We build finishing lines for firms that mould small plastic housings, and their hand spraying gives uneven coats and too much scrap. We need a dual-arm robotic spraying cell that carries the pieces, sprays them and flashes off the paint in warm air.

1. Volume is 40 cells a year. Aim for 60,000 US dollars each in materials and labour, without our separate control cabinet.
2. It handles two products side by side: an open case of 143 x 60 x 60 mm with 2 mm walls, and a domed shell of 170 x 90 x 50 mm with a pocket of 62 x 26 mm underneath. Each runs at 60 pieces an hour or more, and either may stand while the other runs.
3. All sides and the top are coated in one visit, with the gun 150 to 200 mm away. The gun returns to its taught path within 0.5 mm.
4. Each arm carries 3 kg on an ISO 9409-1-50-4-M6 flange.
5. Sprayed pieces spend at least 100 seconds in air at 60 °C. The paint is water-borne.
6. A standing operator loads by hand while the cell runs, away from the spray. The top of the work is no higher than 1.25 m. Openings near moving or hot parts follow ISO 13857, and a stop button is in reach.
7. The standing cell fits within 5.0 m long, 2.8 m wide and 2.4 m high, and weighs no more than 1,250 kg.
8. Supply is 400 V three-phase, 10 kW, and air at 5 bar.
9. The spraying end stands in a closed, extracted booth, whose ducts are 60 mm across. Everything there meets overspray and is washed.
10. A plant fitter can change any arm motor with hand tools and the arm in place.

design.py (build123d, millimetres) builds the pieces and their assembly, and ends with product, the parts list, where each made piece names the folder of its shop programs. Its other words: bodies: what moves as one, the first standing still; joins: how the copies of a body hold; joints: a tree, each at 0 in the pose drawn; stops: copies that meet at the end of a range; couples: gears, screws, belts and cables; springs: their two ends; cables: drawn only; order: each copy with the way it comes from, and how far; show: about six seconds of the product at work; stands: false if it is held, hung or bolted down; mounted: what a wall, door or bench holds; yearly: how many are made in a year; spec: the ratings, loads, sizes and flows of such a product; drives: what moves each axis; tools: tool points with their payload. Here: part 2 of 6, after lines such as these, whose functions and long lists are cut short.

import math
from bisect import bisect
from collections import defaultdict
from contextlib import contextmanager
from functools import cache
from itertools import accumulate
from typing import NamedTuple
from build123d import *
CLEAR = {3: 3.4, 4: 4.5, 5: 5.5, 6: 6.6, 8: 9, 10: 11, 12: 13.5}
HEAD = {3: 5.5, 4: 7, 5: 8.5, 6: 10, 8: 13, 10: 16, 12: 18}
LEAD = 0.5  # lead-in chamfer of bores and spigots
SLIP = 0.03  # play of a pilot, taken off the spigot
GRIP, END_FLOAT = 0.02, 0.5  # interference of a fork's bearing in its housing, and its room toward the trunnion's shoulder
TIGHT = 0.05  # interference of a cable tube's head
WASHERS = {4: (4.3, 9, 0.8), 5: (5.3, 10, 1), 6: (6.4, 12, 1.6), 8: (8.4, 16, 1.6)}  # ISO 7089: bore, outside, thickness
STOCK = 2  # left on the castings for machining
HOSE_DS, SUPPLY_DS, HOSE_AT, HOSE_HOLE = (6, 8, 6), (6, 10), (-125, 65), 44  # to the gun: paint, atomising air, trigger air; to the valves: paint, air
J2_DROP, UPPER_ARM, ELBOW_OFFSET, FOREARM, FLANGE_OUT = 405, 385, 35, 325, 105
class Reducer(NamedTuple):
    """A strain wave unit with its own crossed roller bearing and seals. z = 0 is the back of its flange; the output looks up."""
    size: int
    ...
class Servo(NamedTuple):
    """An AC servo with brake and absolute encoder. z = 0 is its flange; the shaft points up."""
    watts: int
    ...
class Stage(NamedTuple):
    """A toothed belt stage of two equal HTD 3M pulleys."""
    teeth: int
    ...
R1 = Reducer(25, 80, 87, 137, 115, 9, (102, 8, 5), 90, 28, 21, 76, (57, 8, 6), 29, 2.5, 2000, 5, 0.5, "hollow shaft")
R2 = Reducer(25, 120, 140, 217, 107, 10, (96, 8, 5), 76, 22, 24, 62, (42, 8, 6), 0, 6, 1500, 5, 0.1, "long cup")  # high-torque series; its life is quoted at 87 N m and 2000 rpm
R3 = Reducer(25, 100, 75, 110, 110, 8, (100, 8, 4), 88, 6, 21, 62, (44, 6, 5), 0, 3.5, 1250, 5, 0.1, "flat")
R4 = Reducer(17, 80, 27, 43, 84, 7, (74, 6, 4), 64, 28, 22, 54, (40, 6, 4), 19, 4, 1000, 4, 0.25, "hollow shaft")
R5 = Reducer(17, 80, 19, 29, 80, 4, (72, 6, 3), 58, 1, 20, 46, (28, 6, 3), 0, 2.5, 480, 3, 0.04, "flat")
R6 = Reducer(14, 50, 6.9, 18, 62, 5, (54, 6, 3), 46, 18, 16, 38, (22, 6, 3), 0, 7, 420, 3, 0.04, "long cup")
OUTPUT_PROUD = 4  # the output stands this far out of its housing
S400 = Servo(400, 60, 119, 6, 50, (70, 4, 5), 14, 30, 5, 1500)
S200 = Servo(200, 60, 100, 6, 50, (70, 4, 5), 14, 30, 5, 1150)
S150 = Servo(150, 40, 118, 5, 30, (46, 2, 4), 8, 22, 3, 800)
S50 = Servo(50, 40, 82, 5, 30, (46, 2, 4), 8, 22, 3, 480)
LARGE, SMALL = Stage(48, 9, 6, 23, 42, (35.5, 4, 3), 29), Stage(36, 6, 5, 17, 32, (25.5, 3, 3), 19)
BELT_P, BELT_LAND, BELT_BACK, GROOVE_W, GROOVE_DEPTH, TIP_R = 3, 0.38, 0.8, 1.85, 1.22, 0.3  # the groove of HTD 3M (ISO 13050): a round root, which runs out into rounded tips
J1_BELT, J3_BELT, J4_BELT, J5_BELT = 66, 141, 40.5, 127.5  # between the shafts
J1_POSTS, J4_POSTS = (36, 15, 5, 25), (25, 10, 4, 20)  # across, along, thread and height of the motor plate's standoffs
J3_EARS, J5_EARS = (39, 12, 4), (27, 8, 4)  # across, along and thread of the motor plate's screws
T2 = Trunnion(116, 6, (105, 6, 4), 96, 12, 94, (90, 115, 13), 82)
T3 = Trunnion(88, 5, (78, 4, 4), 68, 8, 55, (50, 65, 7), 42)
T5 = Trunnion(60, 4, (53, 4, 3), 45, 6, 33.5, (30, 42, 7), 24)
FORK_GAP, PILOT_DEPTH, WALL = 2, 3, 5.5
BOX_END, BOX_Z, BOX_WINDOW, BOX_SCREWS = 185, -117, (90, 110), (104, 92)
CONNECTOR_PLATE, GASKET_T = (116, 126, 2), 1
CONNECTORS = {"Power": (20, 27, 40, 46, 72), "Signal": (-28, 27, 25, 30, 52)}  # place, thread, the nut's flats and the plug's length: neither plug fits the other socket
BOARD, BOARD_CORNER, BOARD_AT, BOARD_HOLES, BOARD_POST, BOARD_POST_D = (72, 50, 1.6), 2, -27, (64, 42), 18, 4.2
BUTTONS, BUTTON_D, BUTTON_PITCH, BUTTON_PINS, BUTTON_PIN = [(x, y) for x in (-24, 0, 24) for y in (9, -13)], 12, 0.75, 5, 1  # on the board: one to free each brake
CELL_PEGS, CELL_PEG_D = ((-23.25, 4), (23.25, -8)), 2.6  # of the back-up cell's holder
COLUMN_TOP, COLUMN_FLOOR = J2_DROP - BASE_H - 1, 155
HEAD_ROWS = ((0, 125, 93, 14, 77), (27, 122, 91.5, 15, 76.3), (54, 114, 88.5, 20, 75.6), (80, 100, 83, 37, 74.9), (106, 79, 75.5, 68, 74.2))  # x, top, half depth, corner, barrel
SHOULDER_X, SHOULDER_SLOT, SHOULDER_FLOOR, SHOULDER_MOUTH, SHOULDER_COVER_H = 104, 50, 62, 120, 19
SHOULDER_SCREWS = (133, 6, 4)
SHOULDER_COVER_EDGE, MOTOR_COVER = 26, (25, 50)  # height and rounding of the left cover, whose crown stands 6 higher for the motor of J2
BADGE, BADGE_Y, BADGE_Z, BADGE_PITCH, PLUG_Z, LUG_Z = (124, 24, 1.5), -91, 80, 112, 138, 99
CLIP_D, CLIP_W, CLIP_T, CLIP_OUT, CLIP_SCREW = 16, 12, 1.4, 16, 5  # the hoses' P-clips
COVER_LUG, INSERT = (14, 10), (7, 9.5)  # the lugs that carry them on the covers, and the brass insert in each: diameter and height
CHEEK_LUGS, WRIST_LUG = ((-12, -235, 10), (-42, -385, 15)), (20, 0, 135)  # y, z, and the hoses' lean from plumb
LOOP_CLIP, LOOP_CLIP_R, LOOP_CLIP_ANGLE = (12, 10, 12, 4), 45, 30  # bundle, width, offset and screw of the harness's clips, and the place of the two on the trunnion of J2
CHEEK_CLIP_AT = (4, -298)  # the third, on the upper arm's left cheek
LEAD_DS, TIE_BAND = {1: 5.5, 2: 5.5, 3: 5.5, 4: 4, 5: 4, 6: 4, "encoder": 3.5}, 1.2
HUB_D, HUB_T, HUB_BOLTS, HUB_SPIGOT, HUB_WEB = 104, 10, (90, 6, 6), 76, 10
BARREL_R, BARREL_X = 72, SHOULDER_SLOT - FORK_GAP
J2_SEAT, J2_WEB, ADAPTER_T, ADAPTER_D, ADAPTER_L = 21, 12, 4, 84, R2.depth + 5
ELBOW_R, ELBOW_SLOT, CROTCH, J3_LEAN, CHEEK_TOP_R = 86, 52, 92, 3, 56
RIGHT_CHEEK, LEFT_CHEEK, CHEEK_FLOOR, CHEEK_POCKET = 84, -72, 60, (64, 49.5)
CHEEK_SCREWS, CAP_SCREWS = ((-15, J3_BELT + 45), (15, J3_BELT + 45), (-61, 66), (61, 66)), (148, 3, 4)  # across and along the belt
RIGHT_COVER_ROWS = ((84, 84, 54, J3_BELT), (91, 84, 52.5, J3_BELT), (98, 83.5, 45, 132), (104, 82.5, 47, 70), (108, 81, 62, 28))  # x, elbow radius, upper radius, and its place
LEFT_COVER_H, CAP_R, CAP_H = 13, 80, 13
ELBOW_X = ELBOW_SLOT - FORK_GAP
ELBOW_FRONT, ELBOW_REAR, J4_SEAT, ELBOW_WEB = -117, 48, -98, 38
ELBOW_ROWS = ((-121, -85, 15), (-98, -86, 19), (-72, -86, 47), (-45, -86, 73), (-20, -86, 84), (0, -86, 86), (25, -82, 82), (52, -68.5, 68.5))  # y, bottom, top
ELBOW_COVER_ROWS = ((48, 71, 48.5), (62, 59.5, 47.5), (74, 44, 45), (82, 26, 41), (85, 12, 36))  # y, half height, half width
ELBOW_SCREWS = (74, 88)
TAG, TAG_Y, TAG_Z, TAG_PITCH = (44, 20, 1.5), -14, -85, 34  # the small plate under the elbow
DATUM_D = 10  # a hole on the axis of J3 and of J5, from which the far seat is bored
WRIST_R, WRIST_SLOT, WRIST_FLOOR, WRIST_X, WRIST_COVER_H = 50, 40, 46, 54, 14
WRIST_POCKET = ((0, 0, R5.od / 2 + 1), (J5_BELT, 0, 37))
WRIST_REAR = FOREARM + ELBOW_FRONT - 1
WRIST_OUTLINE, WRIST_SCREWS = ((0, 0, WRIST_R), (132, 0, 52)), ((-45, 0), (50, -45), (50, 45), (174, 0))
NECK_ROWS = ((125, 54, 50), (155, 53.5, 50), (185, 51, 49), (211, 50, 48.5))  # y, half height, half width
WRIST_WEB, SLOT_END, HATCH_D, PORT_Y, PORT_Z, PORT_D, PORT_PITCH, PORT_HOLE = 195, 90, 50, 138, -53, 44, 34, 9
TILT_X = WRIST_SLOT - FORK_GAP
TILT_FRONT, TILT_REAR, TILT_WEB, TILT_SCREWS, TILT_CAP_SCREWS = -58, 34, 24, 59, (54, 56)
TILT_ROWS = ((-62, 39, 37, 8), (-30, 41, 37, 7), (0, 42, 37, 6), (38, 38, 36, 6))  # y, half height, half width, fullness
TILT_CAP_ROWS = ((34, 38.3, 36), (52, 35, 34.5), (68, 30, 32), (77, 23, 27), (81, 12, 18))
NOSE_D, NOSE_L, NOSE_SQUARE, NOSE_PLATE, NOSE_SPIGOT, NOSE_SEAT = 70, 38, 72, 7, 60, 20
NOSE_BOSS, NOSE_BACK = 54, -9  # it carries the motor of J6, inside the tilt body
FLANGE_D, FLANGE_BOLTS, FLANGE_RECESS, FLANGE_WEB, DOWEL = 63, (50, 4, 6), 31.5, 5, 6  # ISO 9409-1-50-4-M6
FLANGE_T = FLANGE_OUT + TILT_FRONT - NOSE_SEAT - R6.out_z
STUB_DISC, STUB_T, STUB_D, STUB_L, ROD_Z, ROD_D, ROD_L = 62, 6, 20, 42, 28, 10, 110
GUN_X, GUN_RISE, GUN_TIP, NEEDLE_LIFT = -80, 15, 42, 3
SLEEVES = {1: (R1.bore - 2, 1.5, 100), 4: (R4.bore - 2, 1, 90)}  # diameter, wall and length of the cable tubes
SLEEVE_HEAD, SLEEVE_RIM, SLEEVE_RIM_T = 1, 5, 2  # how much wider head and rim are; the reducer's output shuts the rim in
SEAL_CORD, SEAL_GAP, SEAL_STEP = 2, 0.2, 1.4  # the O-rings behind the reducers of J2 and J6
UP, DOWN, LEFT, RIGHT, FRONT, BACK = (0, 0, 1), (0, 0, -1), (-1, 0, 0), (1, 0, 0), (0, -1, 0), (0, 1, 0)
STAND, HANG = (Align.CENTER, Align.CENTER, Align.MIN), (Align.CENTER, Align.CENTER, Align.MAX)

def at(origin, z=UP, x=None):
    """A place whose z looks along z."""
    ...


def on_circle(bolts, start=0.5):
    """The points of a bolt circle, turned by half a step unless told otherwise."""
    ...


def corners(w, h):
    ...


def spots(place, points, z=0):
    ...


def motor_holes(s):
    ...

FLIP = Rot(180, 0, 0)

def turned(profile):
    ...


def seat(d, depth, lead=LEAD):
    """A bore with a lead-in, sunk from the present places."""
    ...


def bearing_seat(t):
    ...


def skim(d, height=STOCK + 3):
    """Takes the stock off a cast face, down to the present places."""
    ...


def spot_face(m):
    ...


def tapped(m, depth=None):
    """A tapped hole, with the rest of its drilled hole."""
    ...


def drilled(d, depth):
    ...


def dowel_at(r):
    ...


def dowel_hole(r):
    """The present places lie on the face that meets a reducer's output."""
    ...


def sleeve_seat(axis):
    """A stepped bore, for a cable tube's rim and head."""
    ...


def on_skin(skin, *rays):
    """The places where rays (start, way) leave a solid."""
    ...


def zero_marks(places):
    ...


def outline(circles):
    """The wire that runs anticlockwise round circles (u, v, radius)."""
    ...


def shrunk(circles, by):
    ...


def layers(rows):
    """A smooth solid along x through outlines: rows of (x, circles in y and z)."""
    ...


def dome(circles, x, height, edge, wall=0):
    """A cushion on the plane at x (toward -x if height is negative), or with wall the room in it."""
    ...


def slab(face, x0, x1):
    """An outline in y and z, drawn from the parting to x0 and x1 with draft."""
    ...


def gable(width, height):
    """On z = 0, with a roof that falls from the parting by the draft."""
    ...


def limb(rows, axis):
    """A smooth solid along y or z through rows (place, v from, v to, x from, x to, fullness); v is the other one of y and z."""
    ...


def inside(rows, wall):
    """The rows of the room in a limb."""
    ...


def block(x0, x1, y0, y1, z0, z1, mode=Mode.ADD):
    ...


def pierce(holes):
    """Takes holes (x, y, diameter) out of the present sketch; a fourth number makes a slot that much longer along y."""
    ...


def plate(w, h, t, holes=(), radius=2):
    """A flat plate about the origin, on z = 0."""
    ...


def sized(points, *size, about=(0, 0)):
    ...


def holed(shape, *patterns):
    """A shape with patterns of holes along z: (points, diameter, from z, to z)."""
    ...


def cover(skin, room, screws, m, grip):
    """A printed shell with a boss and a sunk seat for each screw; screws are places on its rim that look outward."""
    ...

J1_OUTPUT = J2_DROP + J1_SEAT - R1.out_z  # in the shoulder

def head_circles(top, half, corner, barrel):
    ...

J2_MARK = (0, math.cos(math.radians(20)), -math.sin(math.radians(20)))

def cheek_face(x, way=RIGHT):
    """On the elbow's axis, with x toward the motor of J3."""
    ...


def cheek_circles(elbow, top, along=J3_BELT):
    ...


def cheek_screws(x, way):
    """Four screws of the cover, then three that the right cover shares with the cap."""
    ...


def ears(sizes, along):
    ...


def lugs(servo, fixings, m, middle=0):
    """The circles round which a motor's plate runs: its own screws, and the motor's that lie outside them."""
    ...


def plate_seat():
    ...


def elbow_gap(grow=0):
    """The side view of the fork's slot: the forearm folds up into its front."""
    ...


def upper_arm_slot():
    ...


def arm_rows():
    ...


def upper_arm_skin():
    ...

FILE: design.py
@cache
def upper_arm_core():
    room, ring = 2 * (BARREL_R - WALL - 1), T2.bearing[1] - 2 * STOCK
    with BuildPart() as core:
        rows = inside(arm_rows(), WALL)
        add(limb([(-45, *rows[0][1:]), *rows[1:]], "z"))
        extrude(Plane.YZ * elbow_gap(WALL), 100, both=True, mode=Mode.SUBTRACT)
        for x0, x1 in ((-100, -ELBOW_SLOT), (ELBOW_SLOT, 100)):  # the cheeks' floors
            extrude(Plane.YZ.offset(x0) * Face(outline(cheek_circles(ELBOW_R + 9, CHEEK_TOP_R + 9))), x1 - x0, dir=RIGHT, mode=Mode.SUBTRACT)
        with Locations(at((J2_SEAT - J2_WEB, 0, 0), RIGHT)):  # a wall shuts the reducer's side of the barrel off from the arm
            Cylinder(room / 2 + WALL, BARREL_X, align=STAND, mode=Mode.SUBTRACT)
        with Locations(at((0, 0, 0), RIGHT)):
            Cylinder(room / 2 - 2, 2 * BARREL_X, mode=Mode.SUBTRACT)
            add(turned([(0, -BARREL_X - 5), (ring, -BARREL_X - 5), (ring, -BARREL_X + T2.bearing[2] - STOCK), (ring - 3, -BARREL_X + T2.bearing[2] - STOCK), (ring - 3, -31), (room, -29, 3),
                        (room, J2_SEAT - J2_WEB, 4), (ADAPTER_D - 2 * STOCK, J2_SEAT - J2_WEB), (ADAPTER_D - 2 * STOCK, J2_SEAT + STOCK), (room, J2_SEAT + STOCK, 4),
                        (room, BARREL_X - WALL, 4), (R2.od + 5, BARREL_X - WALL), (R2.od + 5, BARREL_X + 5), (0, BARREL_X + 5)]))
        for way, face, bore in ((RIGHT, RIGHT_CHEEK, R3.body), (LEFT, -LEFT_CHEEK, T3.spigot)):
            side = Plane(cheek_face(0, way))
            with BuildSketch(side.offset(CHEEK_FLOOR + STOCK)):  # the pocket under the cover
                add(Face(outline([(0, 0, CHEEK_POCKET[0]), (J3_BELT, 0, CHEEK_POCKET[1])])))
                split(bisect_by=Plane.YZ.offset(J3_BELT + 39), keep=Keep.BOTTOM)
            extrude(amount=face - CHEEK_FLOOR + 3)
            with BuildSketch(side.offset(40)):  # the bore, and the window for the motor or the cables
                Circle(bore / 2 - STOCK)
                with Locations((J3_BELT, 0)):
                    RectangleRounded(S200.side + 6, S200.side + 6, 9)
            extrude(amount=CHEEK_FLOOR - 35)
        add(upper_arm_slot())
    return core.part


CHEEK_CLIP = at((-CHEEK_FLOOR - STOCK, *CHEEK_CLIP_AT), LEFT, FRONT)


def upper_arm_marks():
    return on_skin(upper_arm_skin(), ((BARREL_X - 4, 0, 0), J2_MARK), ((ELBOW_SLOT + 4, 0, -UPPER_ARM), DOWN))


def make_upper_arm():
    with BuildPart() as arm:
        add(upper_arm_skin())
        add(upper_arm_core(), mode=Mode.SUBTRACT)
        with Locations(at((BARREL_X, 0, 0), RIGHT), at((-BARREL_X, 0, 0), LEFT)):
            skim(2 * BARREL_R + 6)
        with Locations(at((-BARREL_X, 0, 0), LEFT)):
            seat(*bearing_seat(T2))
        with Locations(at((J2_SEAT, 0, 0), RIGHT)):
            skim(R2.od + 2)
            seat(ADAPTER_D, J2_WEB + 1)
            with Locations(*on_circle(R2.bolts)):
                tapped(R2.bolts[2])
        for way, x, bore, d, bolts in ((RIGHT, RIGHT_CHEEK, R3.body, R3.od, R3.bolts), (LEFT, LEFT_CHEEK, T3.spigot, T3.flange_d, T3.bolts)):
            with Locations(cheek_face(x, way) * Pos(50, 0)):
                skim(304)
            with Locations(cheek_face(way[0] * CHEEK_FLOOR, way)):
                skim(d + 3)
                seat(bore, T3.cheek + 1)
                with Locations(*on_circle(bolts)):
                    tapped(bolts[2])
            with Locations(*cheek_screws(x, way)):
                tapped(4)
        with BuildSketch(Plane(cheek_face(CHEEK_FLOOR))):  # the seat of the motor's plate
            with Locations((J3_BELT, 0)):
                add(Face(outline(plate_seat())))
        extrude(amount=STOCK + 1, mode=Mode.SUBTRACT)
        with Locations(*spots(cheek_face(CHEEK_FLOOR), ears(J3_EARS, J3_BELT))):
            tapped(J3_EARS[2])
        with Locations(CHEEK_CLIP):
            tapped(LOOP_CLIP[3], LOOP_CLIP_THREAD)
        zero_marks(upper_arm_marks())
    return arm.part


J4_UNIT = at((0, J4_SEAT, -ELBOW_OFFSET), FRONT, UP)
ELBOW_BACK = at((0, ELBOW_REAR, 0), BACK)


def elbow_rows():
    return [(y, z0, z1, 1.5 - ELBOW_X, ELBOW_X - 1.5, 6) for y, z0, z1 in ELBOW_ROWS]


@cache
def elbow_skin():
    with BuildPart() as skin:
        add(limb(elbow_rows(), "y"))
        for way in (LEFT, RIGHT):  # pads for the bearing and the reducer
            with Locations(at((way[0] * (ELBOW_X - 6), 0, 0), way)):
                Cone(43, 40, 6 + STOCK, align=STAND)
    return skin.part


@cache
def elbow_core():
    with BuildPart() as core:
        add(limb(inside(elbow_rows(), WALL - 0.5), "y"))
        block(-60, 60, J4_SEAT + 12, -130, -100, 100, Mode.SUBTRACT)  # the wall that carries J4
        block(-60, 60, ELBOW_REAR - 8, 60, -100, 100, Mode.SUBTRACT)  # the rim of the rear cover
        for way, x, r in ((RIGHT, ELBOW_WEB - STOCK, 35), (LEFT, ELBOW_X - T3.bearing[2] - 3, 38)):
            with Locations(at((way[0] * x, 0, 0), way)):
                Cone(r - 4, r + 2, 14, align=STAND, mode=Mode.SUBTRACT)
        with Locations(at((-30, 0, 0), LEFT)):
            Cylinder(T3.bearing[1] / 2 - 2.5, ELBOW_X - 25, align=STAND)
        with Locations(J4_UNIT):
            add(turned([(0, -16), (R4.body - 2 * STOCK, -16), (R4.body - 2 * STOCK, STOCK), (R4.od - 1, STOCK), (R4.od - 1, 26), (0, 26)]))
        with BuildSketch(Plane(ELBOW_BACK).offset(6)):
            RectangleRounded(66, 116, 14)
        extrude(amount=-18)
    return core.part


TAG_FACE, TAG_SCREWS = at((0, TAG_Y, TAG_Z), DOWN), [(side * TAG_PITCH / 2, 0) for side in (-1, 1)]


def elbow_marks():
    return on_skin(elbow_skin(), ((ELBOW_X - 16, 0, 0), DOWN), ((0, ELBOW_FRONT + 4, -ELBOW_OFFSET), RIGHT))


def make_elbow():
    with BuildPart() as elbow:
        add(elbow_skin())
        add(elbow_core(), mode=Mode.SUBTRACT)
        with Locations(at((0, ELBOW_FRONT, -ELBOW_OFFSET), FRONT), ELBOW_BACK, at((ELBOW_X, 0, 0), RIGHT), at((-ELBOW_X, 0, 0), LEFT)):
            skim(170, 8)
        with Locations(at((0, ELBOW_FRONT, -ELBOW_OFFSET), FRONT)):
            seat(R4.od + 2, J4_SEAT - ELBOW_FRONT)
        with Locations(J4_UNIT):
            seat(R4.body, 14)
            with Locations(*on_circle(R4.bolts)):
                tapped(R4.bolts[2], 14)
        with Locations(at((ELBOW_X, 0, 0), RIGHT)):
            seat(R3.out_d, PILOT_DEPTH)
            with Locations(*on_circle(R3.out_bolts)):
                drilled(CLEAR[R3.out_bolts[2]], ELBOW_X - ELBOW_WEB + STOCK)
        with Locations(at((ELBOW_X - PILOT_DEPTH, 0, 0), RIGHT)):
            dowel_hole(R3)
            drilled(DATUM_D, ELBOW_X - ELBOW_WEB + STOCK)
        with Locations(*spots(at((ELBOW_WEB, 0, 0), LEFT), on_circle(R3.out_bolts))):
            spot_face(R3.out_bolts[2])
        with Locations(at((-ELBOW_X, 0, 0), LEFT)):
            seat(*bearing_seat(T3))
        with Locations(*spots(ELBOW_BACK, corners(*ELBOW_SCREWS))):
            tapped(4)
        with Locations(TAG_FACE):
            Box(2 * ELBOW_X, TAG[1] + 2, 4, align=STAND, mode=Mode.SUBTRACT)
            with Locations(*TAG_SCREWS):
                drilled(3, WALL)
        zero_marks(elbow_marks())
    return elbow.part


J5_PLATE = WRIST_FLOOR + R5.flange + R5.depth + R5.stub + SMALL.width / 2 + 1 - SMALL.plane  # the face of the motor of J5
PORT_FACE = at((0, PORT_Y, PORT_Z), DOWN)


def wrist_gap(grow=0):
    with BuildSketch() as gap:
        end = SLOT_END + grow
        Polygon((-70, -70), (end + 44, -70 + grow / 2), (end, -26), (end, 26), (end + 44, 70 - grow / 2), (-70, 70), align=None)
    return gap.sketch.face()


@cache
def forearm_slot():
    return slab(wrist_gap(), -WRIST_SLOT, WRIST_SLOT)


def neck_rows():
    return [(y, -z, z, -x, x, 4.5) for y, z, x in NECK_ROWS]


@cache
def forearm_skin():
    with BuildPart() as skin:
        add(slab(Face(outline(WRIST_OUTLINE)), -WRIST_X - STOCK, WRIST_X + STOCK))
        add(limb(neck_rows(), "y"))
        with BuildPart(mode=Mode.PRIVATE) as pad:
            Cone(PORT_D / 2 + 4, PORT_D / 2 + 0.5, 6 + STOCK, align=STAND)
            add(gable(PORT_D + 10, 5 + STOCK), mode=Mode.INTERSECT)
        with Locations(PORT_FACE * Pos(0, 0, -5)):
            add(pad.part)
    return skin.part


@cache
def forearm_core():
    with BuildPart() as core:
        with BuildSketch(Plane.XZ.offset(-SLOT_END)):
            RectangleRounded(2 * (J5_PLATE - 6), 92, 12)
        extrude(amount=SLOT_END - WRIST_WEB + 24)
        with Locations(at((0, WRIST_WEB - 26, 0), BACK)):
            add(turned([(0, 0), (86, 0), (86, 30, 5), (62, 30), (56, 26 - STOCK), (0, 26 - STOCK)]))
        extrude(Plane.YZ * wrist_gap(WALL + 1), 60, both=True, mode=Mode.SUBTRACT)
        for way, bore in ((RIGHT, R5.body), (LEFT, T5.spigot)):
            side = Plane(at((0, 0, 0), way))
            with BuildSketch(side.offset(WRIST_FLOOR + STOCK)):  # the pocket under the cover
                add(Face(outline(WRIST_POCKET)))
            extrude(amount=WRIST_X - WRIST_FLOOR + 3)
            with BuildSketch(side.offset(J5_PLATE + STOCK)):
                with Locations((J5_BELT, 0)):
                    Circle(WRIST_POCKET[1][2] - 1)
            extrude(amount=8)
            with BuildSketch(side.offset(30)):  # the bore, and the window for the motor or the cables
                Circle(bore / 2 - STOCK)
                with Locations((J5_BELT + 2, 0)):
                    RectangleRounded(S50.side + 12, S50.side + 4, 6)
            extrude(amount=WRIST_FLOOR - 26)
        with Locations(at((0, SLOT_END - 5, 0), BACK)):
            Cylinder(HATCH_D / 2, 20, align=STAND)  # the way to the screws of J4
        add(forearm_slot())
    return core.part


def forearm_marks():
    return on_skin(forearm_skin(), ((0, WRIST_REAR - 4, 0), RIGHT), ((WRIST_SLOT + 4, 0, 0), UP))


def make_forearm():
    with BuildPart() as arm:
        add(forearm_skin())
        add(forearm_core(), mode=Mode.SUBTRACT)
        with Locations(at((0, WRIST_REAR, 0), BACK), at((WRIST_X, 65, 0), RIGHT), at((-WRIST_X, 65, 0), LEFT)):
            skim(260, 8)
        with Locations(at((0, WRIST_REAR, 0), BACK)):
            seat(R4.out_d, 2)
        with Locations(*spots(at((0, WRIST_WEB, 0), FRONT, UP), on_circle(R4.out_bolts))):
            spot_face(R4.out_bolts[2])
        with Locations(at((0, WRIST_REAR - 2, 0), BACK, UP)):
            sleeve_seat(4)
            dowel_hole(R4)
            with Locations(*on_circle(R4.out_bolts)):
                drilled(CLEAR[R4.out_bolts[2]], 13)
        for way, bore, d, bolts in ((RIGHT, R5.body, R5.od, R5.bolts), (LEFT, T5.spigot, T5.flange_d, T5.bolts)):
            side = at((0, 0, 0), way)
            with Locations(side * Pos(0, 0, WRIST_FLOOR)):
                skim(d + 1.5)
                seat(bore, T5.cheek + 1)
                with Locations(*on_circle(bolts)):
                    tapped(bolts[2])
            with Locations(*spots(side, WRIST_SCREWS, WRIST_X)):
                tapped(3)
        with Locations(at((J5_PLATE, J5_BELT, 0), RIGHT)):
            skim(2 * WRIST_POCKET[1][2] - 4)
            with Locations(*ears(J5_EARS, 0)):
                tapped(J5_EARS[2], 8)
        with Locations(PORT_FACE):
            skim(PORT_D + 16)
            drilled(20, 10)
            with Locations((-PORT_PITCH / 2, 0), (PORT_PITCH / 2, 0)):
                tapped(3)
        zero_marks(forearm_marks())
    return arm.part


TILT_FACE, TILT_BACK = at((0, TILT_FRONT, 0), FRONT), at((0, TILT_REAR, 0), BACK)
J5_OUTPUT = WRIST_FLOOR + R5.flange - R5.out_z


@cache
def tilt_skin():
    with BuildPart() as skin:
        add(limb([(y, -z, z, -x, x, n) for y, z, x, n in TILT_ROWS], "y"))
        for way, r in ((LEFT, 29), (RIGHT, R5.body / 2 + 4)):  # pads for the bearing and the reducer
            with Locations(at((way[0] * (TILT_X - 5), 0, 0), way)):
                Cone(r + 2, r, 5 + STOCK, align=STAND)
    return skin.part


@cache
def tilt_core():
    with BuildPart() as core:
        with BuildSketch(Plane(TILT_FACE).offset(-8)):
            with Locations(((TILT_WEB - STOCK - 29) / 2, 0)):
                RectangleRounded(TILT_WEB - STOCK + 29, 66, 14)
        extrude(amount=TILT_FRONT - TILT_REAR + 16)
        with Locations(TILT_FACE * Pos(0, 0, 6)):
            Cylinder(NOSE_SPIGOT / 2 - STOCK, 32, align=HANG)
        with BuildSketch(Plane(TILT_BACK).offset(6)):
            RectangleRounded(44, 60, 8)
        extrude(amount=-18)
        with Locations(at((-20, 0, 0), LEFT)):
            Cylinder(T5.bearing[1] / 2 - 2.5, TILT_X - 15, align=STAND)
    return core.part


def tilt_marks():
    return on_skin(tilt_skin(), ((TILT_X - 12, 0, 0), UP))


def make_tilt_body():
    with BuildPart() as body:
        add(tilt_skin())
        add(tilt_core(), mode=Mode.SUBTRACT)
        with Locations(TILT_FACE, TILT_BACK, at((TILT_X, 0, 0), RIGHT), at((-TILT_X, 0, 0), LEFT)):
            skim(120, 8)
        with Locations(TILT_FACE):
            seat(NOSE_SPIGOT, 9)
            with Locations(*corners(TILT_SCREWS, TILT_SCREWS)):
                tapped(4)
        with Locations(at((TILT_X, 0, 0), RIGHT)):
            seat(R5.body + 2, TILT_X - J5_OUTPUT - PILOT_DEPTH)
        with Locations(at((J5_OUTPUT + PILOT_DEPTH, 0, 0), RIGHT)):
            seat(R5.out_d, PILOT_DEPTH)
            with Locations(*on_circle(R5.out_bolts)):
                drilled(CLEAR[R5.out_bolts[2]], 12)
        with Locations(at((J5_OUTPUT, 0, 0), RIGHT)):
            dowel_hole(R5)
            drilled(DATUM_D, J5_OUTPUT - TILT_WEB + STOCK + 1)
        with Locations(*spots(at((TILT_WEB, 0, 0), LEFT), on_circle(R5.out_bolts))):
            spot_face(R5.out_bolts[2])
        with Locations(at((-TILT_X, 0, 0), LEFT)):
            seat(*bearing_seat(T5))
        with Locations(*spots(TILT_BACK, corners(*TILT_CAP_SCREWS))):
            tapped(3)
        zero_marks(tilt_marks())
    return body.part


# ---------------------------------------------------------------- the arm's covers: printed nylon, painted
COVER_WALL, COVER_GRIP = 3, 4


def shoulder_dome(height, edge):
    rim = shrunk(head_circles(*HEAD_ROWS[-1][1:]), -0.3)
    return cover(dome(rim, SHOULDER_X, height, edge), dome(rim, SHOULDER_X, height, edge, COVER_WALL), spots(at((SHOULDER_X, 0, 0), RIGHT), on_circle(SHOULDER_SCREWS)), 4, COVER_GRIP)


def make_shoulder_cover():
    return shoulder_dome(SHOULDER_COVER_H, SHOULDER_COVER_EDGE)


def make_motor_cover():
    return shoulder_dome(*MOTOR_COVER)


CAP_X = RIGHT_COVER_ROWS[-1][0]


def make_belt_cover():
    skin = layers([(x, cheek_circles(*sizes)) for x, *sizes in RIGHT_COVER_ROWS])
    room = layers([(x - (COVER_WALL if k else 1), shrunk(cheek_circles(*sizes), 4)) for k, (x, *sizes) in enumerate(RIGHT_COVER_ROWS)])
    screws = cheek_screws(RIGHT_CHEEK, RIGHT)
    with BuildPart() as shell:
        add(cover(skin, room, screws[:4], 4, COVER_GRIP))
        with Locations(*screws[4:]):  # pillars under the cap's screws
            Cylinder(6, CAP_X - RIGHT_CHEEK - 1, align=STAND)
            Cylinder(CLEAR[4] / 2, 30, align=STAND, mode=Mode.SUBTRACT)
        with Locations(cheek_face(CAP_X)):
            drilled(2 * CAP_R - 34, 6)
    return shell.part


def hose_lug(crown, y, z, lean):
    """The top of a lug on a left cover. The hoses run along its y."""
    return at((crown - COVER_LUG[1], y, z), LEFT, BACK) * Rot(0, 0, lean)


CHEEK_CLIPS, WRIST_CLIP = [hose_lug(LEFT_CHEEK - LEFT_COVER_H, *lug) for lug in CHEEK_LUGS], hose_lug(-WRIST_X - WRIST_COVER_H, *WRIST_LUG)
OTHER_HAND = Rot(0, 180, 0)


def lugged(shell, places):
    (d, height), (bore, depth) = COVER_LUG, INSERT
    with BuildPart() as part:
        add(shell)
        with Locations(*places):
            Cone(d / 2 + 2, d / 2, height + 1, align=HANG)
            drilled(bore - TIGHT, depth + 1)
    return part.part


def make_cable_cover():
    rim = cheek_circles(ELBOW_R - 1.8, CHEEK_TOP_R - 1.8)
    shell = cover(dome(rim, LEFT_CHEEK, -LEFT_COVER_H, 12), dome(rim, LEFT_CHEEK, -LEFT_COVER_H, 12, COVER_WALL), cheek_screws(LEFT_CHEEK, LEFT), 4, COVER_GRIP)
    return lugged(shell, CHEEK_CLIPS)


def make_elbow_cap():
    with BuildPart() as skin:
        with BuildSketch(Plane.XZ):
            with BuildLine():
                crown = ThreePointArc((CAP_R, CAP_H - 4), (CAP_R / 2, CAP_H - 1), (0, CAP_H))
                Polyline(crown @ 1, (0, 0), (CAP_R, 0), crown @ 0)
            make_face()
            fillet(vertices().group_by(Axis.X)[-1].sort_by(Axis.Y)[-1], 3)
        revolve(axis=Axis.Z)
    room = turned([(0, -1), (2 * CAP_R - 8, -1), (2 * CAP_R - 8, CAP_H - 7), (CAP_R, CAP_H - 4), (0, CAP_H - COVER_WALL)])
    return cover(skin.part, room, spots(Pos(), on_circle(CAP_SCREWS)), 4, COVER_GRIP)


def rear_cover(rows, screws, m):
    """A cover that carries a limb's section on toward +y and rounds it off."""
    outer = [(y, -z, z, -x, x, 6 - 0.5 * k) for k, (y, z, x) in enumerate(rows)]
    room = [(y - (COVER_WALL if k else 1), 3.5 - z, z - 3.5, COVER_WALL - x, x - COVER_WALL, n) for k, (y, _, z, _, x, n) in enumerate(outer)]
    return cover(limb(outer, "y"), limb(room, "y"), screws, m, COVER_GRIP)


def make_elbow_cover():
    return rear_cover(ELBOW_COVER_ROWS, spots(ELBOW_BACK, corners(*ELBOW_SCREWS)), 4)


def make_tilt_cap():
    return rear_cover(TILT_CAP_ROWS, spots(TILT_BACK, corners(*TILT_CAP_SCREWS)), 3)


def make_wrist_cover():
    rim = shrunk(WRIST_OUTLINE, 1.3)
    shell = cover(dome(rim, WRIST_X, WRIST_COVER_H, 14), dome(rim, WRIST_X, WRIST_COVER_H, 14, COVER_WALL - 0.5), spots(at((WRIST_X, 0, 0), RIGHT), WRIST_SCREWS), 3, COVER_GRIP)
    return lugged(shell, [OTHER_HAND * WRIST_CLIP])


# ---------------------------------------------------------------- the arm's turned pieces: profiles of (diameter, z), from the back round the outside to the front and home through the bore
def trunnion_profile(t):
    journal, spigot, shoulder, end = t.bearing[0] - SLIP, t.spigot - SLIP, t.cheek + FORK_GAP - END_FLOAT, t.cheek + FORK_GAP + t.bearing[2]
    return [(t.bore, -t.flange, 1), (t.flange_d, -t.flange, LEAD), (t.flange_d, 0), (spigot, 0), (spigot, t.cheek, LEAD), (t.shoulder, t.cheek),
            (t.shoulder, shoulder), (journal, shoulder), (journal, end, LEAD), (t.bore, end, 1)]


def jack_holes(t):
    """Two threads in the flange, to draw the trunnion: that of J2 slides out of its bearing, the others bring theirs with them"""
    return on_circle((t.bolts[0], 2), 0)


LOOP_CLIPS, LOOP_CLIP_THREAD = [Rot(0, 0, 90 + side * LOOP_CLIP_ANGLE) * Pos(LOOP_CLIP_R, 0, -T2.flange) * Rot(0, 180, 0) for side in (-1, 1)], 7


def make_trunnion(t):
    with BuildPart() as trunnion:
        add(holed(turned(trunnion_profile(t)), (on_circle(t.bolts), CLEAR[t.bolts[2]], -t.flange, 0), (jack_holes(t), t.bolts[2], -t.flange, 0)))
        if t is T2:
            with Locations(*LOOP_CLIPS):
                tapped(LOOP_CLIP[3], LOOP_CLIP_THREAD)
    return trunnion.part


J2_FLANGE = J2_SEAT + ADAPTER_T  # the back of the reducer's flange, along x
HUB_FACE = SHOULDER_FLOOR - J2_FLANGE - R2.out_z
HUB_PROFILE = [(56, -HUB_T, LEAD), (HUB_D, -HUB_T, LEAD), (HUB_D, 0), (HUB_SPIGOT - SLIP, 0), (HUB_SPIGOT - SLIP, HUB_FACE + PILOT_DEPTH, LEAD),
               (R2.out_d, HUB_FACE + PILOT_DEPTH, LEAD), (R2.out_d, HUB_FACE), (24, HUB_FACE), (24, HUB_FACE - HUB_WEB), (56, HUB_FACE - HUB_WEB)]


def make_shoulder_hub():
    return holed(turned(HUB_PROFILE), (on_circle(HUB_BOLTS), CLEAR[HUB_BOLTS[2]], -HUB_T, 0), (on_circle(R2.out_bolts), CLEAR[R2.out_bolts[2]], HUB_FACE - HUB_WEB, HUB_FACE),
                 ([dowel_at(R2)], R2.dowel, HUB_FACE - HUB_WEB, HUB_FACE))


def seal_bore(servo):
    return servo.pilot + 2 * SEAL_CORD


def cup(r, servo, seat_z, back):
    """The bore that takes a reducer, its O-ring and its motor's pilot."""
    floor, step = seat_z - r.depth - SEAL_GAP, seal_bore(servo) + 2 * SEAL_CORD
    return [(r.body, seat_z, LEAD), (r.body, floor), (step, floor), (step, floor - SEAL_STEP), (servo.pilot, floor - SEAL_STEP), (servo.pilot, back, LEAD)]


ADAPTER_BACK = -ADAPTER_T - ADAPTER_L
ADAPTER_PROFILE = [(ADAPTER_D - SLIP, ADAPTER_BACK, LEAD), (ADAPTER_D - SLIP, -ADAPTER_T), (R2.od, -ADAPTER_T), (R2.od, 0, LEAD), *cup(R2, S400, 0, ADAPTER_BACK)]


def make_motor_adapter():
    return holed(turned(ADAPTER_PROFILE), (on_circle(R2.bolts), CLEAR[R2.bolts[2]], -ADAPTER_T, 0), (motor_holes(S400), S400.bolts[2], ADAPTER_BACK, -R2.depth))


NOSE_BLANK = 98
NOSE_PROFILE = [(NOSE_BOSS, NOSE_BACK, LEAD), (NOSE_BOSS, -PILOT_DEPTH), (NOSE_SPIGOT - SLIP, -PILOT_DEPTH, LEAD), (NOSE_SPIGOT - SLIP, 0), (NOSE_BLANK, 0), (NOSE_BLANK, NOSE_PLATE),
                (NOSE_D, NOSE_PLATE), (NOSE_D, NOSE_L, 1), (FLANGE_D + 1, NOSE_L, LEAD), (FLANGE_D + 1, NOSE_SEAT), *cup(R6, S50, NOSE_SEAT, NOSE_BACK)]
NOSE_CORNER, NOSE_MOTOR_THREAD, NOSE_MARK = 7, 8.5, at((NOSE_D / 2, 0, NOSE_L - 4), RIGHT)


def make_wrist_nose():
    with BuildPart() as nose:
        add(turned(NOSE_PROFILE))
        with BuildSketch():
            RectangleRounded(NOSE_SQUARE, NOSE_SQUARE, NOSE_CORNER)
        extrude(amount=NOSE_L + 1, both=True, mode=Mode.INTERSECT)
        with Locations(*spots(Pos(0, 0, NOSE_PLATE), corners(TILT_SCREWS, TILT_SCREWS))):
            drilled(CLEAR[4], NOSE_PLATE)
        with Locations(*spots(Pos(0, 0, NOSE_SEAT), on_circle(R6.bolts))):
            tapped(R6.bolts[2])
        with Locations(*[place * FLIP for place in spots(Pos(0, 0, NOSE_BACK), motor_holes(S50))]):
            tapped(S50.bolts[2], NOSE_MOTOR_THREAD)
        zero_marks([NOSE_MARK])
    return nose.part


FLANGE_BACK, FLANGE_FLOOR, FLANGE_DOWEL = -FLANGE_T - 2, FLANGE_WEB - FLANGE_T, (0, FLANGE_BOLTS[0] / 2)
FLANGE_PROFILE = [(R6.out_d, FLANGE_BACK, LEAD), (FLANGE_D, FLANGE_BACK, LEAD), (FLANGE_D, 0, LEAD), (FLANGE_RECESS, 0, LEAD), (FLANGE_RECESS, FLANGE_FLOOR),
                  (14, FLANGE_FLOOR), (14, -FLANGE_T), (R6.out_d, -FLANGE_T)]


FLANGE_MARK = at((0, FLANGE_D / 2, -4), BACK)


def make_tool_flange():
    with BuildPart() as flange:
        add(holed(turned(FLANGE_PROFILE), (on_circle(FLANGE_BOLTS), FLANGE_BOLTS[2], FLANGE_BACK, 0), ([FLANGE_DOWEL], DOWEL, FLANGE_BACK, 0),
                  (on_circle(R6.out_bolts), CLEAR[R6.out_bolts[2]], -FLANGE_T, FLANGE_FLOOR), ([dowel_at(R6)], R6.dowel, -FLANGE_T, FLANGE_FLOOR)))
        zero_marks([FLANGE_MARK])
    return flange.part


STUB_PROFILE = [(0, -2.5), (FLANGE_RECESS - SLIP, -2.5, LEAD), (FLANGE_RECESS - SLIP, 0), (STUB_DISC, 0), (STUB_DISC, STUB_T, LEAD), (STUB_D, STUB_T), (STUB_D, STUB_L, 1), (0, STUB_L)]


def make_gun_stub():
    with BuildPart() as stub:
        add(holed(turned(STUB_PROFILE), (on_circle(FLANGE_BOLTS), CLEAR[FLANGE_BOLTS[2]], 0, STUB_T), ([FLANGE_DOWEL], DOWEL + 0.1, 0, STUB_T), ([(0, 0)], 5, ROD_Z, STUB_L)))
        with Locations(at((STUB_D, 0, ROD_Z), RIGHT)):
            drilled(ROD_D + 0.1, 2 * STUB_D)
    return stub.part


def make_gun_rod():
    with BuildPart() as rod:
        Cylinder(ROD_D / 2, ROD_L, align=STAND)
    return rod.part


SLEEVE_SEATS = {1: J1_OUTPUT - COLUMN_FLOOR, 4: WRIST_REAR - 2 - WRIST_WEB}  # the webs that hold the tubes


def sleeve_profile(axis):
    """z = 0 is the reducer's output."""
    (d, wall, length), back = SLEEVES[axis], -SLEEVE_SEATS[axis]
    bore, head, rim, tip = d - 2 * wall, d + SLEEVE_HEAD + TIGHT, d + SLEEVE_RIM, length + back
    return [(bore, back, 0.7 * wall), (head, back, 0.3), (head, -SLEEVE_RIM_T), (rim, -SLEEVE_RIM_T), (rim, -0.1), (d, -0.1), (d, tip, 0.2), (bore, tip, 0.5 * wall)]


def make_cable_tube(axis):
    """Keeps the harness off the reducer's fast hollow shaft; both mouths are chamfered."""
    return turned(sleeve_profile(axis))


def pitch_radius(stage):
    return stage.teeth * BELT_P / math.tau


def grooves(stage):
    """The circle on which the middles of a pulley's round grooves lie, and their number."""
    return 2 * (pitch_radius(stage) - BELT_LAND - GROOVE_DEPTH) + GROOVE_W, stage.teeth


def toothed(stage):
    with BuildSketch() as teeth:
        Circle(pitch_radius(stage) - BELT_LAND)
        with PolarLocations(grooves(stage)[0] / 2, stage.teeth):
            Circle(GROOVE_W / 2, mode=Mode.SUBTRACT)
        fillet(vertices(), TIP_R)
    return teeth.sketch


def rim_d(stage):
    return round(2 * pitch_radius(stage)) + 3


def ring_profile(stage):
    """z = 0 sits on the reducer's input; the teeth are cut from z = 0.5 up."""
    top = stage.width + 1.5
    return [(stage.pilot, -1.5, 0.3), (rim_d(stage), -1.5, 0.3), (rim_d(stage), top), (stage.bore, top, LEAD), (stage.bore, 0), (stage.pilot, 0)]


def make_ring_pulley(stage):
    with BuildPart() as pulley:
        add(holed(turned(ring_profile(stage)), (on_circle(stage.bolts), CLEAR[stage.bolts[2]], 0, 20)))
        with BuildSketch(Plane.XY.offset(0.5)):
            Circle(rim_d(stage))
            add(toothed(stage), mode=Mode.SUBTRACT)
        extrude(amount=20, mode=Mode.SUBTRACT)
    return pulley.part


# ---------------------------------------------------------------- the arm's flat pieces
class Belted(NamedTuple):
    """A motor that drives its reducer by a belt. Its plate has the motor's axis at the origin and the reducer's toward -x."""
    reducer: Reducer
    servo: Servo
    stage: Stage
    centres: float
    fixings: list
    thread: int
    post: float  # height of the standoffs, if the plate stands on the reducer


BELTED = {1: Belted(R1, S400, LARGE, J1_BELT, ears(J1_POSTS, -J1_BELT), *J1_POSTS[2:]), 3: Belted(R3, S200, LARGE, J3_BELT, ears(J3_EARS, 0), J3_EARS[2], 0),
          4: Belted(R4, S150, SMALL, J4_BELT, ears(J4_POSTS, -J4_BELT), *J4_POSTS[2:]), 5: Belted(R5, S50, SMALL, J5_BELT, ears(J5_EARS, 0), J5_EARS[2], 0)}
BELT_TAKE_UP = 2


def make_motor_plate(axis):
    b = BELTED[axis]
    with BuildPart() as part:
        with BuildSketch():
            add(Face(outline(lugs(b.servo, b.fixings, b.thread, -b.centres / 2 if b.post else 0))))
            pierce([(0, 0, b.servo.pilot + 0.2), *sized(motor_holes(b.servo), b.servo.bolts[2]), *[(-b.centres, 0, b.reducer.bore + 2)] * bool(b.post)])
            with Locations(*b.fixings):  # slots, to tighten the belt
                SlotCenterToCenter(BELT_TAKE_UP, CLEAR[b.thread], mode=Mode.SUBTRACT)
        extrude(amount=b.stage.plate)
    return part.part

def make_connector_plate():
    """The board faces inward, so its x runs against the plate's."""
    sockets = [(u, v, thread + 0.3) for u, v, thread, *_ in CONNECTORS.values()]
    board = sized(corners(*BOARD_HOLES), BOARD_POST_D, about=(0, BOARD_AT)) + sized([(-x, y) for x, y in BUTTONS], BUTTON_D + 0.2, about=(0, BOARD_AT))
    return plate(*CONNECTOR_PLATE, sized(corners(*BOX_SCREWS), CLEAR[4]) + sockets + board, 14)


def make_connector_gasket():
    """A washer in each hole stops the plate when the rubber is squeezed by a fifth."""
    with BuildPart() as gasket:
        add(plate(*CONNECTOR_PLATE[:2], GASKET_T, sized(corners(*BOX_SCREWS), WASHERS[4][1] + 0.2), 14))
        add(plate(*BOX_WINDOW, GASKET_T, radius=6), mode=Mode.SUBTRACT)
    return gasket.part


def make_brake_board():
    pins = [(x + side * BUTTON_PINS / 2, y) for x, y in BUTTONS for side in (-1, 1)]
    return plate(*BOARD, sized(corners(*BOARD_HOLES), 3.2) + sized(pins, BUTTON_PIN + 0.2) + sized(CELL_PEGS, CELL_PEG_D), BOARD_CORNER)


def make_name_plate():
    return plate(*BADGE, [(side * BADGE_PITCH / 2, 0, CLEAR[3]) for side in (-1, 1)], 3)


def make_elbow_plate():
    return plate(*TAG, sized(TAG_SCREWS, CLEAR[3]), 3)


PORT_T = 3


def make_port_plate():
    with BuildPart() as part:
        with BuildSketch():
            Circle(PORT_D / 2)
            pierce([(0, 0, PORT_HOLE), *[(side * PORT_PITCH / 2, 0, CLEAR[3]) for side in (-1, 1)]])
        extrude(amount=PORT_T)
    return part.part


# ---------------------------------------------------------------- the arm's bought units
OUTPUT_T, SEAL_LIP = 11, 0.6


def spline_d(r):
    return round(2.54 * r.size)


def input_d(axis):
    return BELTED[axis].stage.pilot if axis in BELTED else 2 * SERVOS[axis].shaft


REDUCERS, SERVOS = dict(enumerate((R1, R2, R3, R4, R5, R6), 1)), dict(enumerate((S400, S400, S200, S150, S50, S50), 1))


def post_holes(axis):
    b = BELTED.get(axis)
    return [(u + b.centres, v) for u, v in b.fixings] if b and b.post else []


def race(r, play=0):
    z, half = r.out_z - OUTPUT_T + 2.5, 2 + play
    return turned([(r.out_d - 2 * half, z), (r.out_d, z - half), (r.out_d + 2 * half, z), (r.out_d, z + half)])


def make_reducer_rollers(axis):
    """The crossed rollers of the output bearing, as one ring."""
    return race(REDUCERS[axis])


def make_reducer_seal(axis):
    r = REDUCERS[axis]
    front = r.out_z - OUTPUT_PROUD
    return turned([(r.out_d + 1, front - 2), (r.out_d + 4, front - 2), (r.out_d + 4, front), (r.out_d - SEAL_LIP, front), (r.out_d - SEAL_LIP, front - 0.8)])


def make_reducer_housing(axis):
    """Flange, circular spline and the outer ring of the output bearing."""
    r, mouth = REDUCERS[axis], input_d(axis) + 0.2
    body, front, step, lip = r.body - SLIP, r.out_z - OUTPUT_PROUD, r.out_z - OUTPUT_T + math.copysign(0.1, spline_d(r) - r.out_d), 2 - r.depth
    with BuildPart() as housing:
        add(turned([(mouth, -r.depth), (body, -r.depth, LEAD), (body, 0), (r.od, 0, LEAD), (r.od, r.flange, LEAD), (body, r.flange), (body, front, LEAD), (r.out_d + 4, front), (r.out_d + 4, front - 2),
                    (r.out_d + 0.1, front - 2), (r.out_d + 0.1, step), (spline_d(r) + 0.2, step), (spline_d(r) + 0.2, lip), (mouth, lip)]))
        add(race(r), mode=Mode.SUBTRACT)
        with Locations(*spots(Pos(0, 0, r.flange), on_circle(r.bolts))):
            drilled(CLEAR[r.bolts[2]], r.flange)
        for u, v in post_holes(axis):
            with Locations((u, v, 10 - r.depth)):
                drilled(BELTED[axis].thread, 10)
    return housing.part


def make_reducer_output(axis):
    """The output flange with its flexspline."""
    r = REDUCERS[axis]
    step, rim, d = r.out_z - OUTPUT_T, 2.1 - r.depth, spline_d(r)
    with BuildPart() as output:
        add(turned([(r.bore, step), (d - 2, step), (d - 2, rim), (d, rim), (d, step), (r.out_d - SLIP, step), (r.out_d - SLIP, r.out_z, LEAD), (r.bore, r.out_z)]))
        add(race(r, 0.05), mode=Mode.SUBTRACT)
        with Locations(*spots(Pos(0, 0, r.out_z), on_circle(r.out_bolts))):
            drilled(r.out_bolts[2], OUTPUT_T)
        with Locations((0, 0, r.out_z)):
            dowel_hole(r)
    return output.part


def keyed(shaft, key, play=0):
    with BuildSketch() as hole:
        Circle(shaft / 2)
        Rectangle(shaft / 2 + 0.4 * key + play, key, align=(Align.MIN, Align.CENTER))
    return hole.sketch


def make_reducer_input(axis):
    """The wave generator on its shaft: tapped for a ring pulley, or keyed for the motor."""
    r, d = REDUCERS[axis], input_d(axis) - SLIP
    cam, rim, back, front = spline_d(r) - 2.2, 2.1 - r.depth, -r.depth - r.stub, r.out_z - OUTPUT_T - 0.1
    with BuildPart() as wave:
        add(turned([(r.bore, back), (d, back, 0.3), (d, rim), (cam, rim), (cam, rim + 6), (d, rim + 6), (d, front), (r.bore, front)]))
        if axis in BELTED:
            with Locations(*spots(Pos(0, 0, back + 7), on_circle(BELTED[axis].stage.bolts))):
                drilled(BELTED[axis].stage.bolts[2], 7)
        else:
            extrude(keyed(SERVOS[axis].shaft, SERVOS[axis].key, 0.2), 40, both=True, mode=Mode.SUBTRACT)
    return wave.part


STATOR_PART, BRAKE_PART = 0.52, 0.77  # where stator and brake end, as parts of a servo's length


def servo_section(s):
    """The square, with its corners cut back for the screws."""
    d, relief = s.bolts[0] / 8 ** 0.5, HEAD[s.bolts[2]] / 2 + 1
    with BuildSketch() as square:
        Rectangle(s.side, s.side)
        with Locations(*corners(2 * (d + 10), 2 * (d + 10))):
            RectangleRounded(20 + 2 * relief, 20 + 2 * relief, relief, mode=Mode.SUBTRACT)
    return square.sketch


def make_servo_stator(s):
    end = -STATOR_PART * s.length
    with BuildPart() as stator:
        with BuildSketch():
            RectangleRounded(s.side, s.side, 5)
            pierce(sized(motor_holes(s), CLEAR[s.bolts[2]]))
        extrude(amount=-s.flange)
        extrude(servo_section(s), end, dir=UP)
        add(turned([(0, 0), (s.pilot - SLIP, 0), (s.pilot - SLIP, 2.5, LEAD), (0, 2.5)]))
        add(turned([(0, 3), (s.shaft + 0.1, 3), (s.shaft + 0.1, -8), (s.side / 2 + 1, -8), (s.side / 2 + 1, end + 4), (s.shaft + 0.1, end + 4), (s.shaft + 0.1, end), (0, end)]), mode=Mode.SUBTRACT)
    return stator.part


def make_servo_brake(s):
    top, end = -STATOR_PART * s.length, -BRAKE_PART * s.length
    with BuildPart() as brake:
        extrude(Plane.XY.offset(top) * servo_section(s), end - top, dir=UP)
        add(turned([(0, top), (0.7 * s.side + 1, top), (0.7 * s.side + 1, top - 5), (s.shaft + 0.1, top - 5), (s.shaft + 0.1, end), (0, end)]), mode=Mode.SUBTRACT)
    return brake.part


def servo_plugs(s):
    """The mouths of the keyed power and encoder plugs; they look along x."""
    return [at((s.side / 2, side * 0.13 * s.side, -(1 + BRAKE_PART) / 2 * s.length), RIGHT) for side in (-1, 1)]


def make_servo_encoder(s):
    top = -BRAKE_PART * s.length
    with BuildPart() as encoder:
        add(turned([(0, top - 8), (s.shaft + 1, top - 8), (s.shaft + 1, top), (0.85 * s.side, top), (0.85 * s.side, -s.length, 2), (0, -s.length)]))
        with Locations(*servo_plugs(s)):
            Box(0.22 * s.side, 12, 0.2 * s.side, align=HANG)
            drilled(0.1 * s.side + 0.4, 3)
    return encoder.part


def make_servo_rotor(s):
    """Shaft, key, magnets and brake disc."""
    stator, end = -STATOR_PART * s.length, -BRAKE_PART * s.length - 7
    with BuildPart() as rotor:
        add(turned([(0, s.reach), (s.shaft, s.reach, LEAD), (s.shaft, -8.1), (s.side / 2, -8.1), (s.side / 2, stator + 4.1), (s.shaft, stator + 4.1),
                    (s.shaft, stator - 1), (0.7 * s.side, stator - 1), (0.7 * s.side, stator - 4), (s.shaft, stator - 4), (s.shaft, end), (0, end)]))
        extrude(Plane.XY.offset(8) * keyed(s.shaft - 1, s.key, 0.5), s.reach - 9, dir=UP)
    return rotor.part


def pulley_hub(stage):
    """A servo with the right shaft, the hub's diameter, and the thread and height of its set screw."""
    s = S400 if stage is LARGE else S50
    return s, 2 * s.shaft + 2, s.bolts[2] - 1, (stage.plate + stage.plane - stage.width / 2 - 1) / 2


def make_motor_pulley(stage):
    """z = 0 is the motor's flange."""
    (s, hub, m, screw_z), half = pulley_hub(stage), stage.width / 2 + 1
    with BuildPart() as pulley:
        extrude(Plane.XY.offset(stage.plane) * toothed(stage), half, both=True)
        with Locations((0, 0, stage.plane - half - 0.5), (0, 0, stage.plane + half + 0.5)):
            Cylinder(rim_d(stage) / 2, 1)
        with Locations((0, 0, stage.plate + 1)):
            Cylinder(hub / 2, stage.plane - half - stage.plate - 1.5, align=STAND)
        extrude(keyed(s.shaft, s.key, 0.2), 40, dir=UP, mode=Mode.SUBTRACT)
        with Locations(at((0, hub / 2, screw_z), BACK)):
            drilled(m, hub / 2)
    return pulley.part


def belt_teeth(axis):
    return BELTED[axis].stage.teeth + round(2 * BELTED[axis].centres / BELT_P)


def make_belt(axis):
    """Round pulleys at the origin and along x; a tooth lies on -x."""
    b = BELTED[axis]
    r = pitch_radius(b.stage)

    def point(s, depth):
        for turn, x in ((0, 0), (math.pi, b.centres)):
            angle, run = turn + math.pi / 2 + min(s / r, math.pi), max(s - math.pi * r, 0)
            if run < b.centres or turn:
                return x + (r - depth) * math.cos(angle) - run * math.sin(angle), (r - depth) * math.sin(angle) + run * math.cos(angle)
            s = run - b.centres

    tooth = ((-0.9, 0), (-0.45, 1.1), (0.45, 1.1), (0.9, 0))
    with BuildPart() as belt:
        with BuildSketch():
            SlotCenterPoint((b.centres / 2, 0), (0, 0), 2 * (r + BELT_BACK))
            Polygon(*[point((k * BELT_P + u) % (belt_teeth(axis) * BELT_P), BELT_LAND + h) for k in range(belt_teeth(axis)) for u, h in tooth], align=None, mode=Mode.SUBTRACT)
        extrude(amount=b.stage.width / 2, both=True)
    return belt.part


def make_bearing_ring(bore, outside, width, outer):
    """The inner ring carries the balls."""
    middle, ball = (bore + outside) / 2, (outside - bore) / 8
    with BuildPart() as ring:
        a, b = (middle + 1.6 * ball, outside) if outer else (bore, middle - 1.6 * ball)
        add(turned([(a, 0, 0.3), (b, 0, 0.3), (b, width, 0.3), (a, width, 0.3)]))
        with Locations((0, 0, width / 2)):
            Torus(middle / 2, ball + 0.03 * outer, mode=Mode.SUBTRACT if outer else Mode.ADD)
    return ring.part


def make_blind_grommet(d, wall, height=1.5):
    """Its lip snaps behind the wall."""
    lip = -wall
    return turned([(0, 0), (d - 6, 0), (d - 6, lip - 3), (d - 1, lip - 3), (d + 3, lip), (d + 0.4, lip), (d + 0.4, 0), (d + 5, 0), (d + 5, height, 0.8), (0, height)])


def make_clip(d, width, offset, m):
    """A P-clip, drawn closed; the bundle runs along y, and the screw is at the origin."""
    r = d / 2 + CLIP_T
    with BuildPart() as clip:
        with BuildSketch(Plane.XZ):
            with Locations((-offset, 0)):
                Rectangle(offset + width / 2, 2 * CLIP_T, align=Align.MIN)
            with Locations((-offset, r)):
                Circle(r)
                Circle(d / 2, mode=Mode.SUBTRACT)
        extrude(amount=width / 2, both=True)
        Cylinder(WASHERS[m][0] / 2, 8 * CLIP_T, mode=Mode.SUBTRACT)
    return clip.part


def make_harness_tie(servo, lead, width, row):
    """Round a servo and the row of leads on its side toward x. Its head is left out"""
    half = servo.side / 2
    hull = [(v.X, v.Y) for v in servo_section(servo).vertices() if max(-v.X, abs(v.Y)) > half - 0.1]
    hull = sorted(hull + [(half + lead, side * row / 2) for side in (-1, 1)], key=lambda p: math.atan2(p[1], p[0]))
    with BuildPart() as tie:
        with BuildSketch():
            add(Face(outline(sized(hull, TIE_BAND))))
            Polygon(*hull, align=None, mode=Mode.SUBTRACT)
        extrude(amount=width / 2, both=True)
    return tie.part


CONNECTOR_STUB, CONNECTOR_NUT = 10, 5


def make_connector(kind):
    """A round receptacle with its plug; z = 0 is the panel."""
    d, _, length = CONNECTORS[kind][2:]
    ring = round(1.2 * d)
    return turned([(0, -CONNECTOR_STUB), (d, -CONNECTOR_STUB, 1), (d, 0), (d + 5, 0), (d + 5, 4, 0.5), (d, 4), (d, 10), (ring, 10, 1), (ring, 28, 1), (d - 1, 28), (d - 1, length - 8),
                   (0.6 * d, length), (0, length)])


def make_connector_nut(kind):
    return make_nut(*CONNECTORS[kind][2:4], CONNECTOR_NUT)


BUTTON_RIM, BUTTON_CAP, BUTTON_THREAD, BUTTON_NUT = 3, 8, 10, 2


def make_release_button():
    """z = 0 is the panel. The cap lies sunk in its rim, and two pins go through the board."""
    with BuildPart() as button:
        add(turned([(0, -BOARD_POST), (BUTTON_D - 2, -BOARD_POST), (BUTTON_D - 2, -BUTTON_THREAD), (BUTTON_D, -BUTTON_THREAD), (BUTTON_D, 0), (BUTTON_D + 2, 0), (BUTTON_D + 2, BUTTON_RIM, LEAD),
                    (BUTTON_CAP + 0.2, BUTTON_RIM), (BUTTON_CAP + 0.2, -1), (BUTTON_CAP + 1.2, -1), (BUTTON_CAP + 1.2, -2), (0, -2)]))
        with Locations(*[(side * BUTTON_PINS / 2, 0, -BOARD_POST) for side in (-1, 1)]):
            Cylinder(BUTTON_PIN / 2, 3.5, align=HANG)
    return button.part


def make_release_cap():
    return turned([(0, -2), (BUTTON_CAP + 1, -2), (BUTTON_CAP + 1, -1), (BUTTON_CAP, -1), (BUTTON_CAP, BUTTON_RIM - 1, LEAD), (0, BUTTON_RIM - 1)])


GUN_PORTS = [at((-28, GUN_RISE + y, z), LEFT) for y, z in ((0, 12), (6, -6), (0, -33))]  # paint, atomising air and trigger air: push-in fittings in G1/8
NEEDLE_FROM, PISTON_Z = GUN_TIP - 3, -30


PUSH_IN, FITTING_L = 14, 18  # how deep a hose or a cable goes into its fitting, and that fitting's length


def push_in(d):
    """A fitting for a hose, or a gland for a cable, with its mouth at the present places."""
    Cylinder(d / 2 + 2, FITTING_L, align=HANG)
    drilled(d + 0.2, PUSH_IN)


def make_gun_body():
    """The rod runs along x through the origin; the gun sprays along z."""
    with BuildPart() as gun:
        with BuildSketch(Plane.XY.offset(-16)):
            with Locations((0, 9)):
                RectangleRounded(30, 42, 6)
        extrude(amount=36)
        with Locations((0, GUN_RISE)):
            add(turned([(0, -62), (16, -62, 1.5), (16, -52), (10, -52), (10, -46), (34, -46, 3), (34, -16), (24, -16), (24, 26), (14, 26), (14, NEEDLE_FROM - 3), (3, GUN_TIP - 1), (0, GUN_TIP - 1)]))
        for x in (-9, 9):  # knobs for fan and atomising air
            with Locations(at((x, 29, 4), (x / 30, 1, 0), UP)):
                add(turned([(0, -3), (7, -3), (7, 8), (12, 8, 1), (12, 17, 1), (0, 17)]))
        for port, d in zip(GUN_PORTS, HOSE_DS):
            with Locations(port):
                push_in(d)
                drilled(3, 27)
        with Locations((0, GUN_RISE)):  # nozzle, paint chamber, needle guide and cylinder
            add(turned([(0, GUN_TIP), (1, GUN_TIP), (1, NEEDLE_FROM), (3, NEEDLE_FROM - 3), (6, NEEDLE_FROM - 6), (6, 8), (3.1, 8), (3.1, PISTON_Z + 0.1), (26.1, PISTON_Z + 0.1),
                        (26.1, PISTON_Z - 6 - NEEDLE_LIFT), (0, PISTON_Z - 6 - NEEDLE_LIFT)]), mode=Mode.SUBTRACT)
        with Locations(at((20, 0, 0), RIGHT)):
            drilled(ROD_D + 0.1, 40)
        with Locations(at((0, -12, 0), FRONT)):
            drilled(5, 12)
    return gun.part
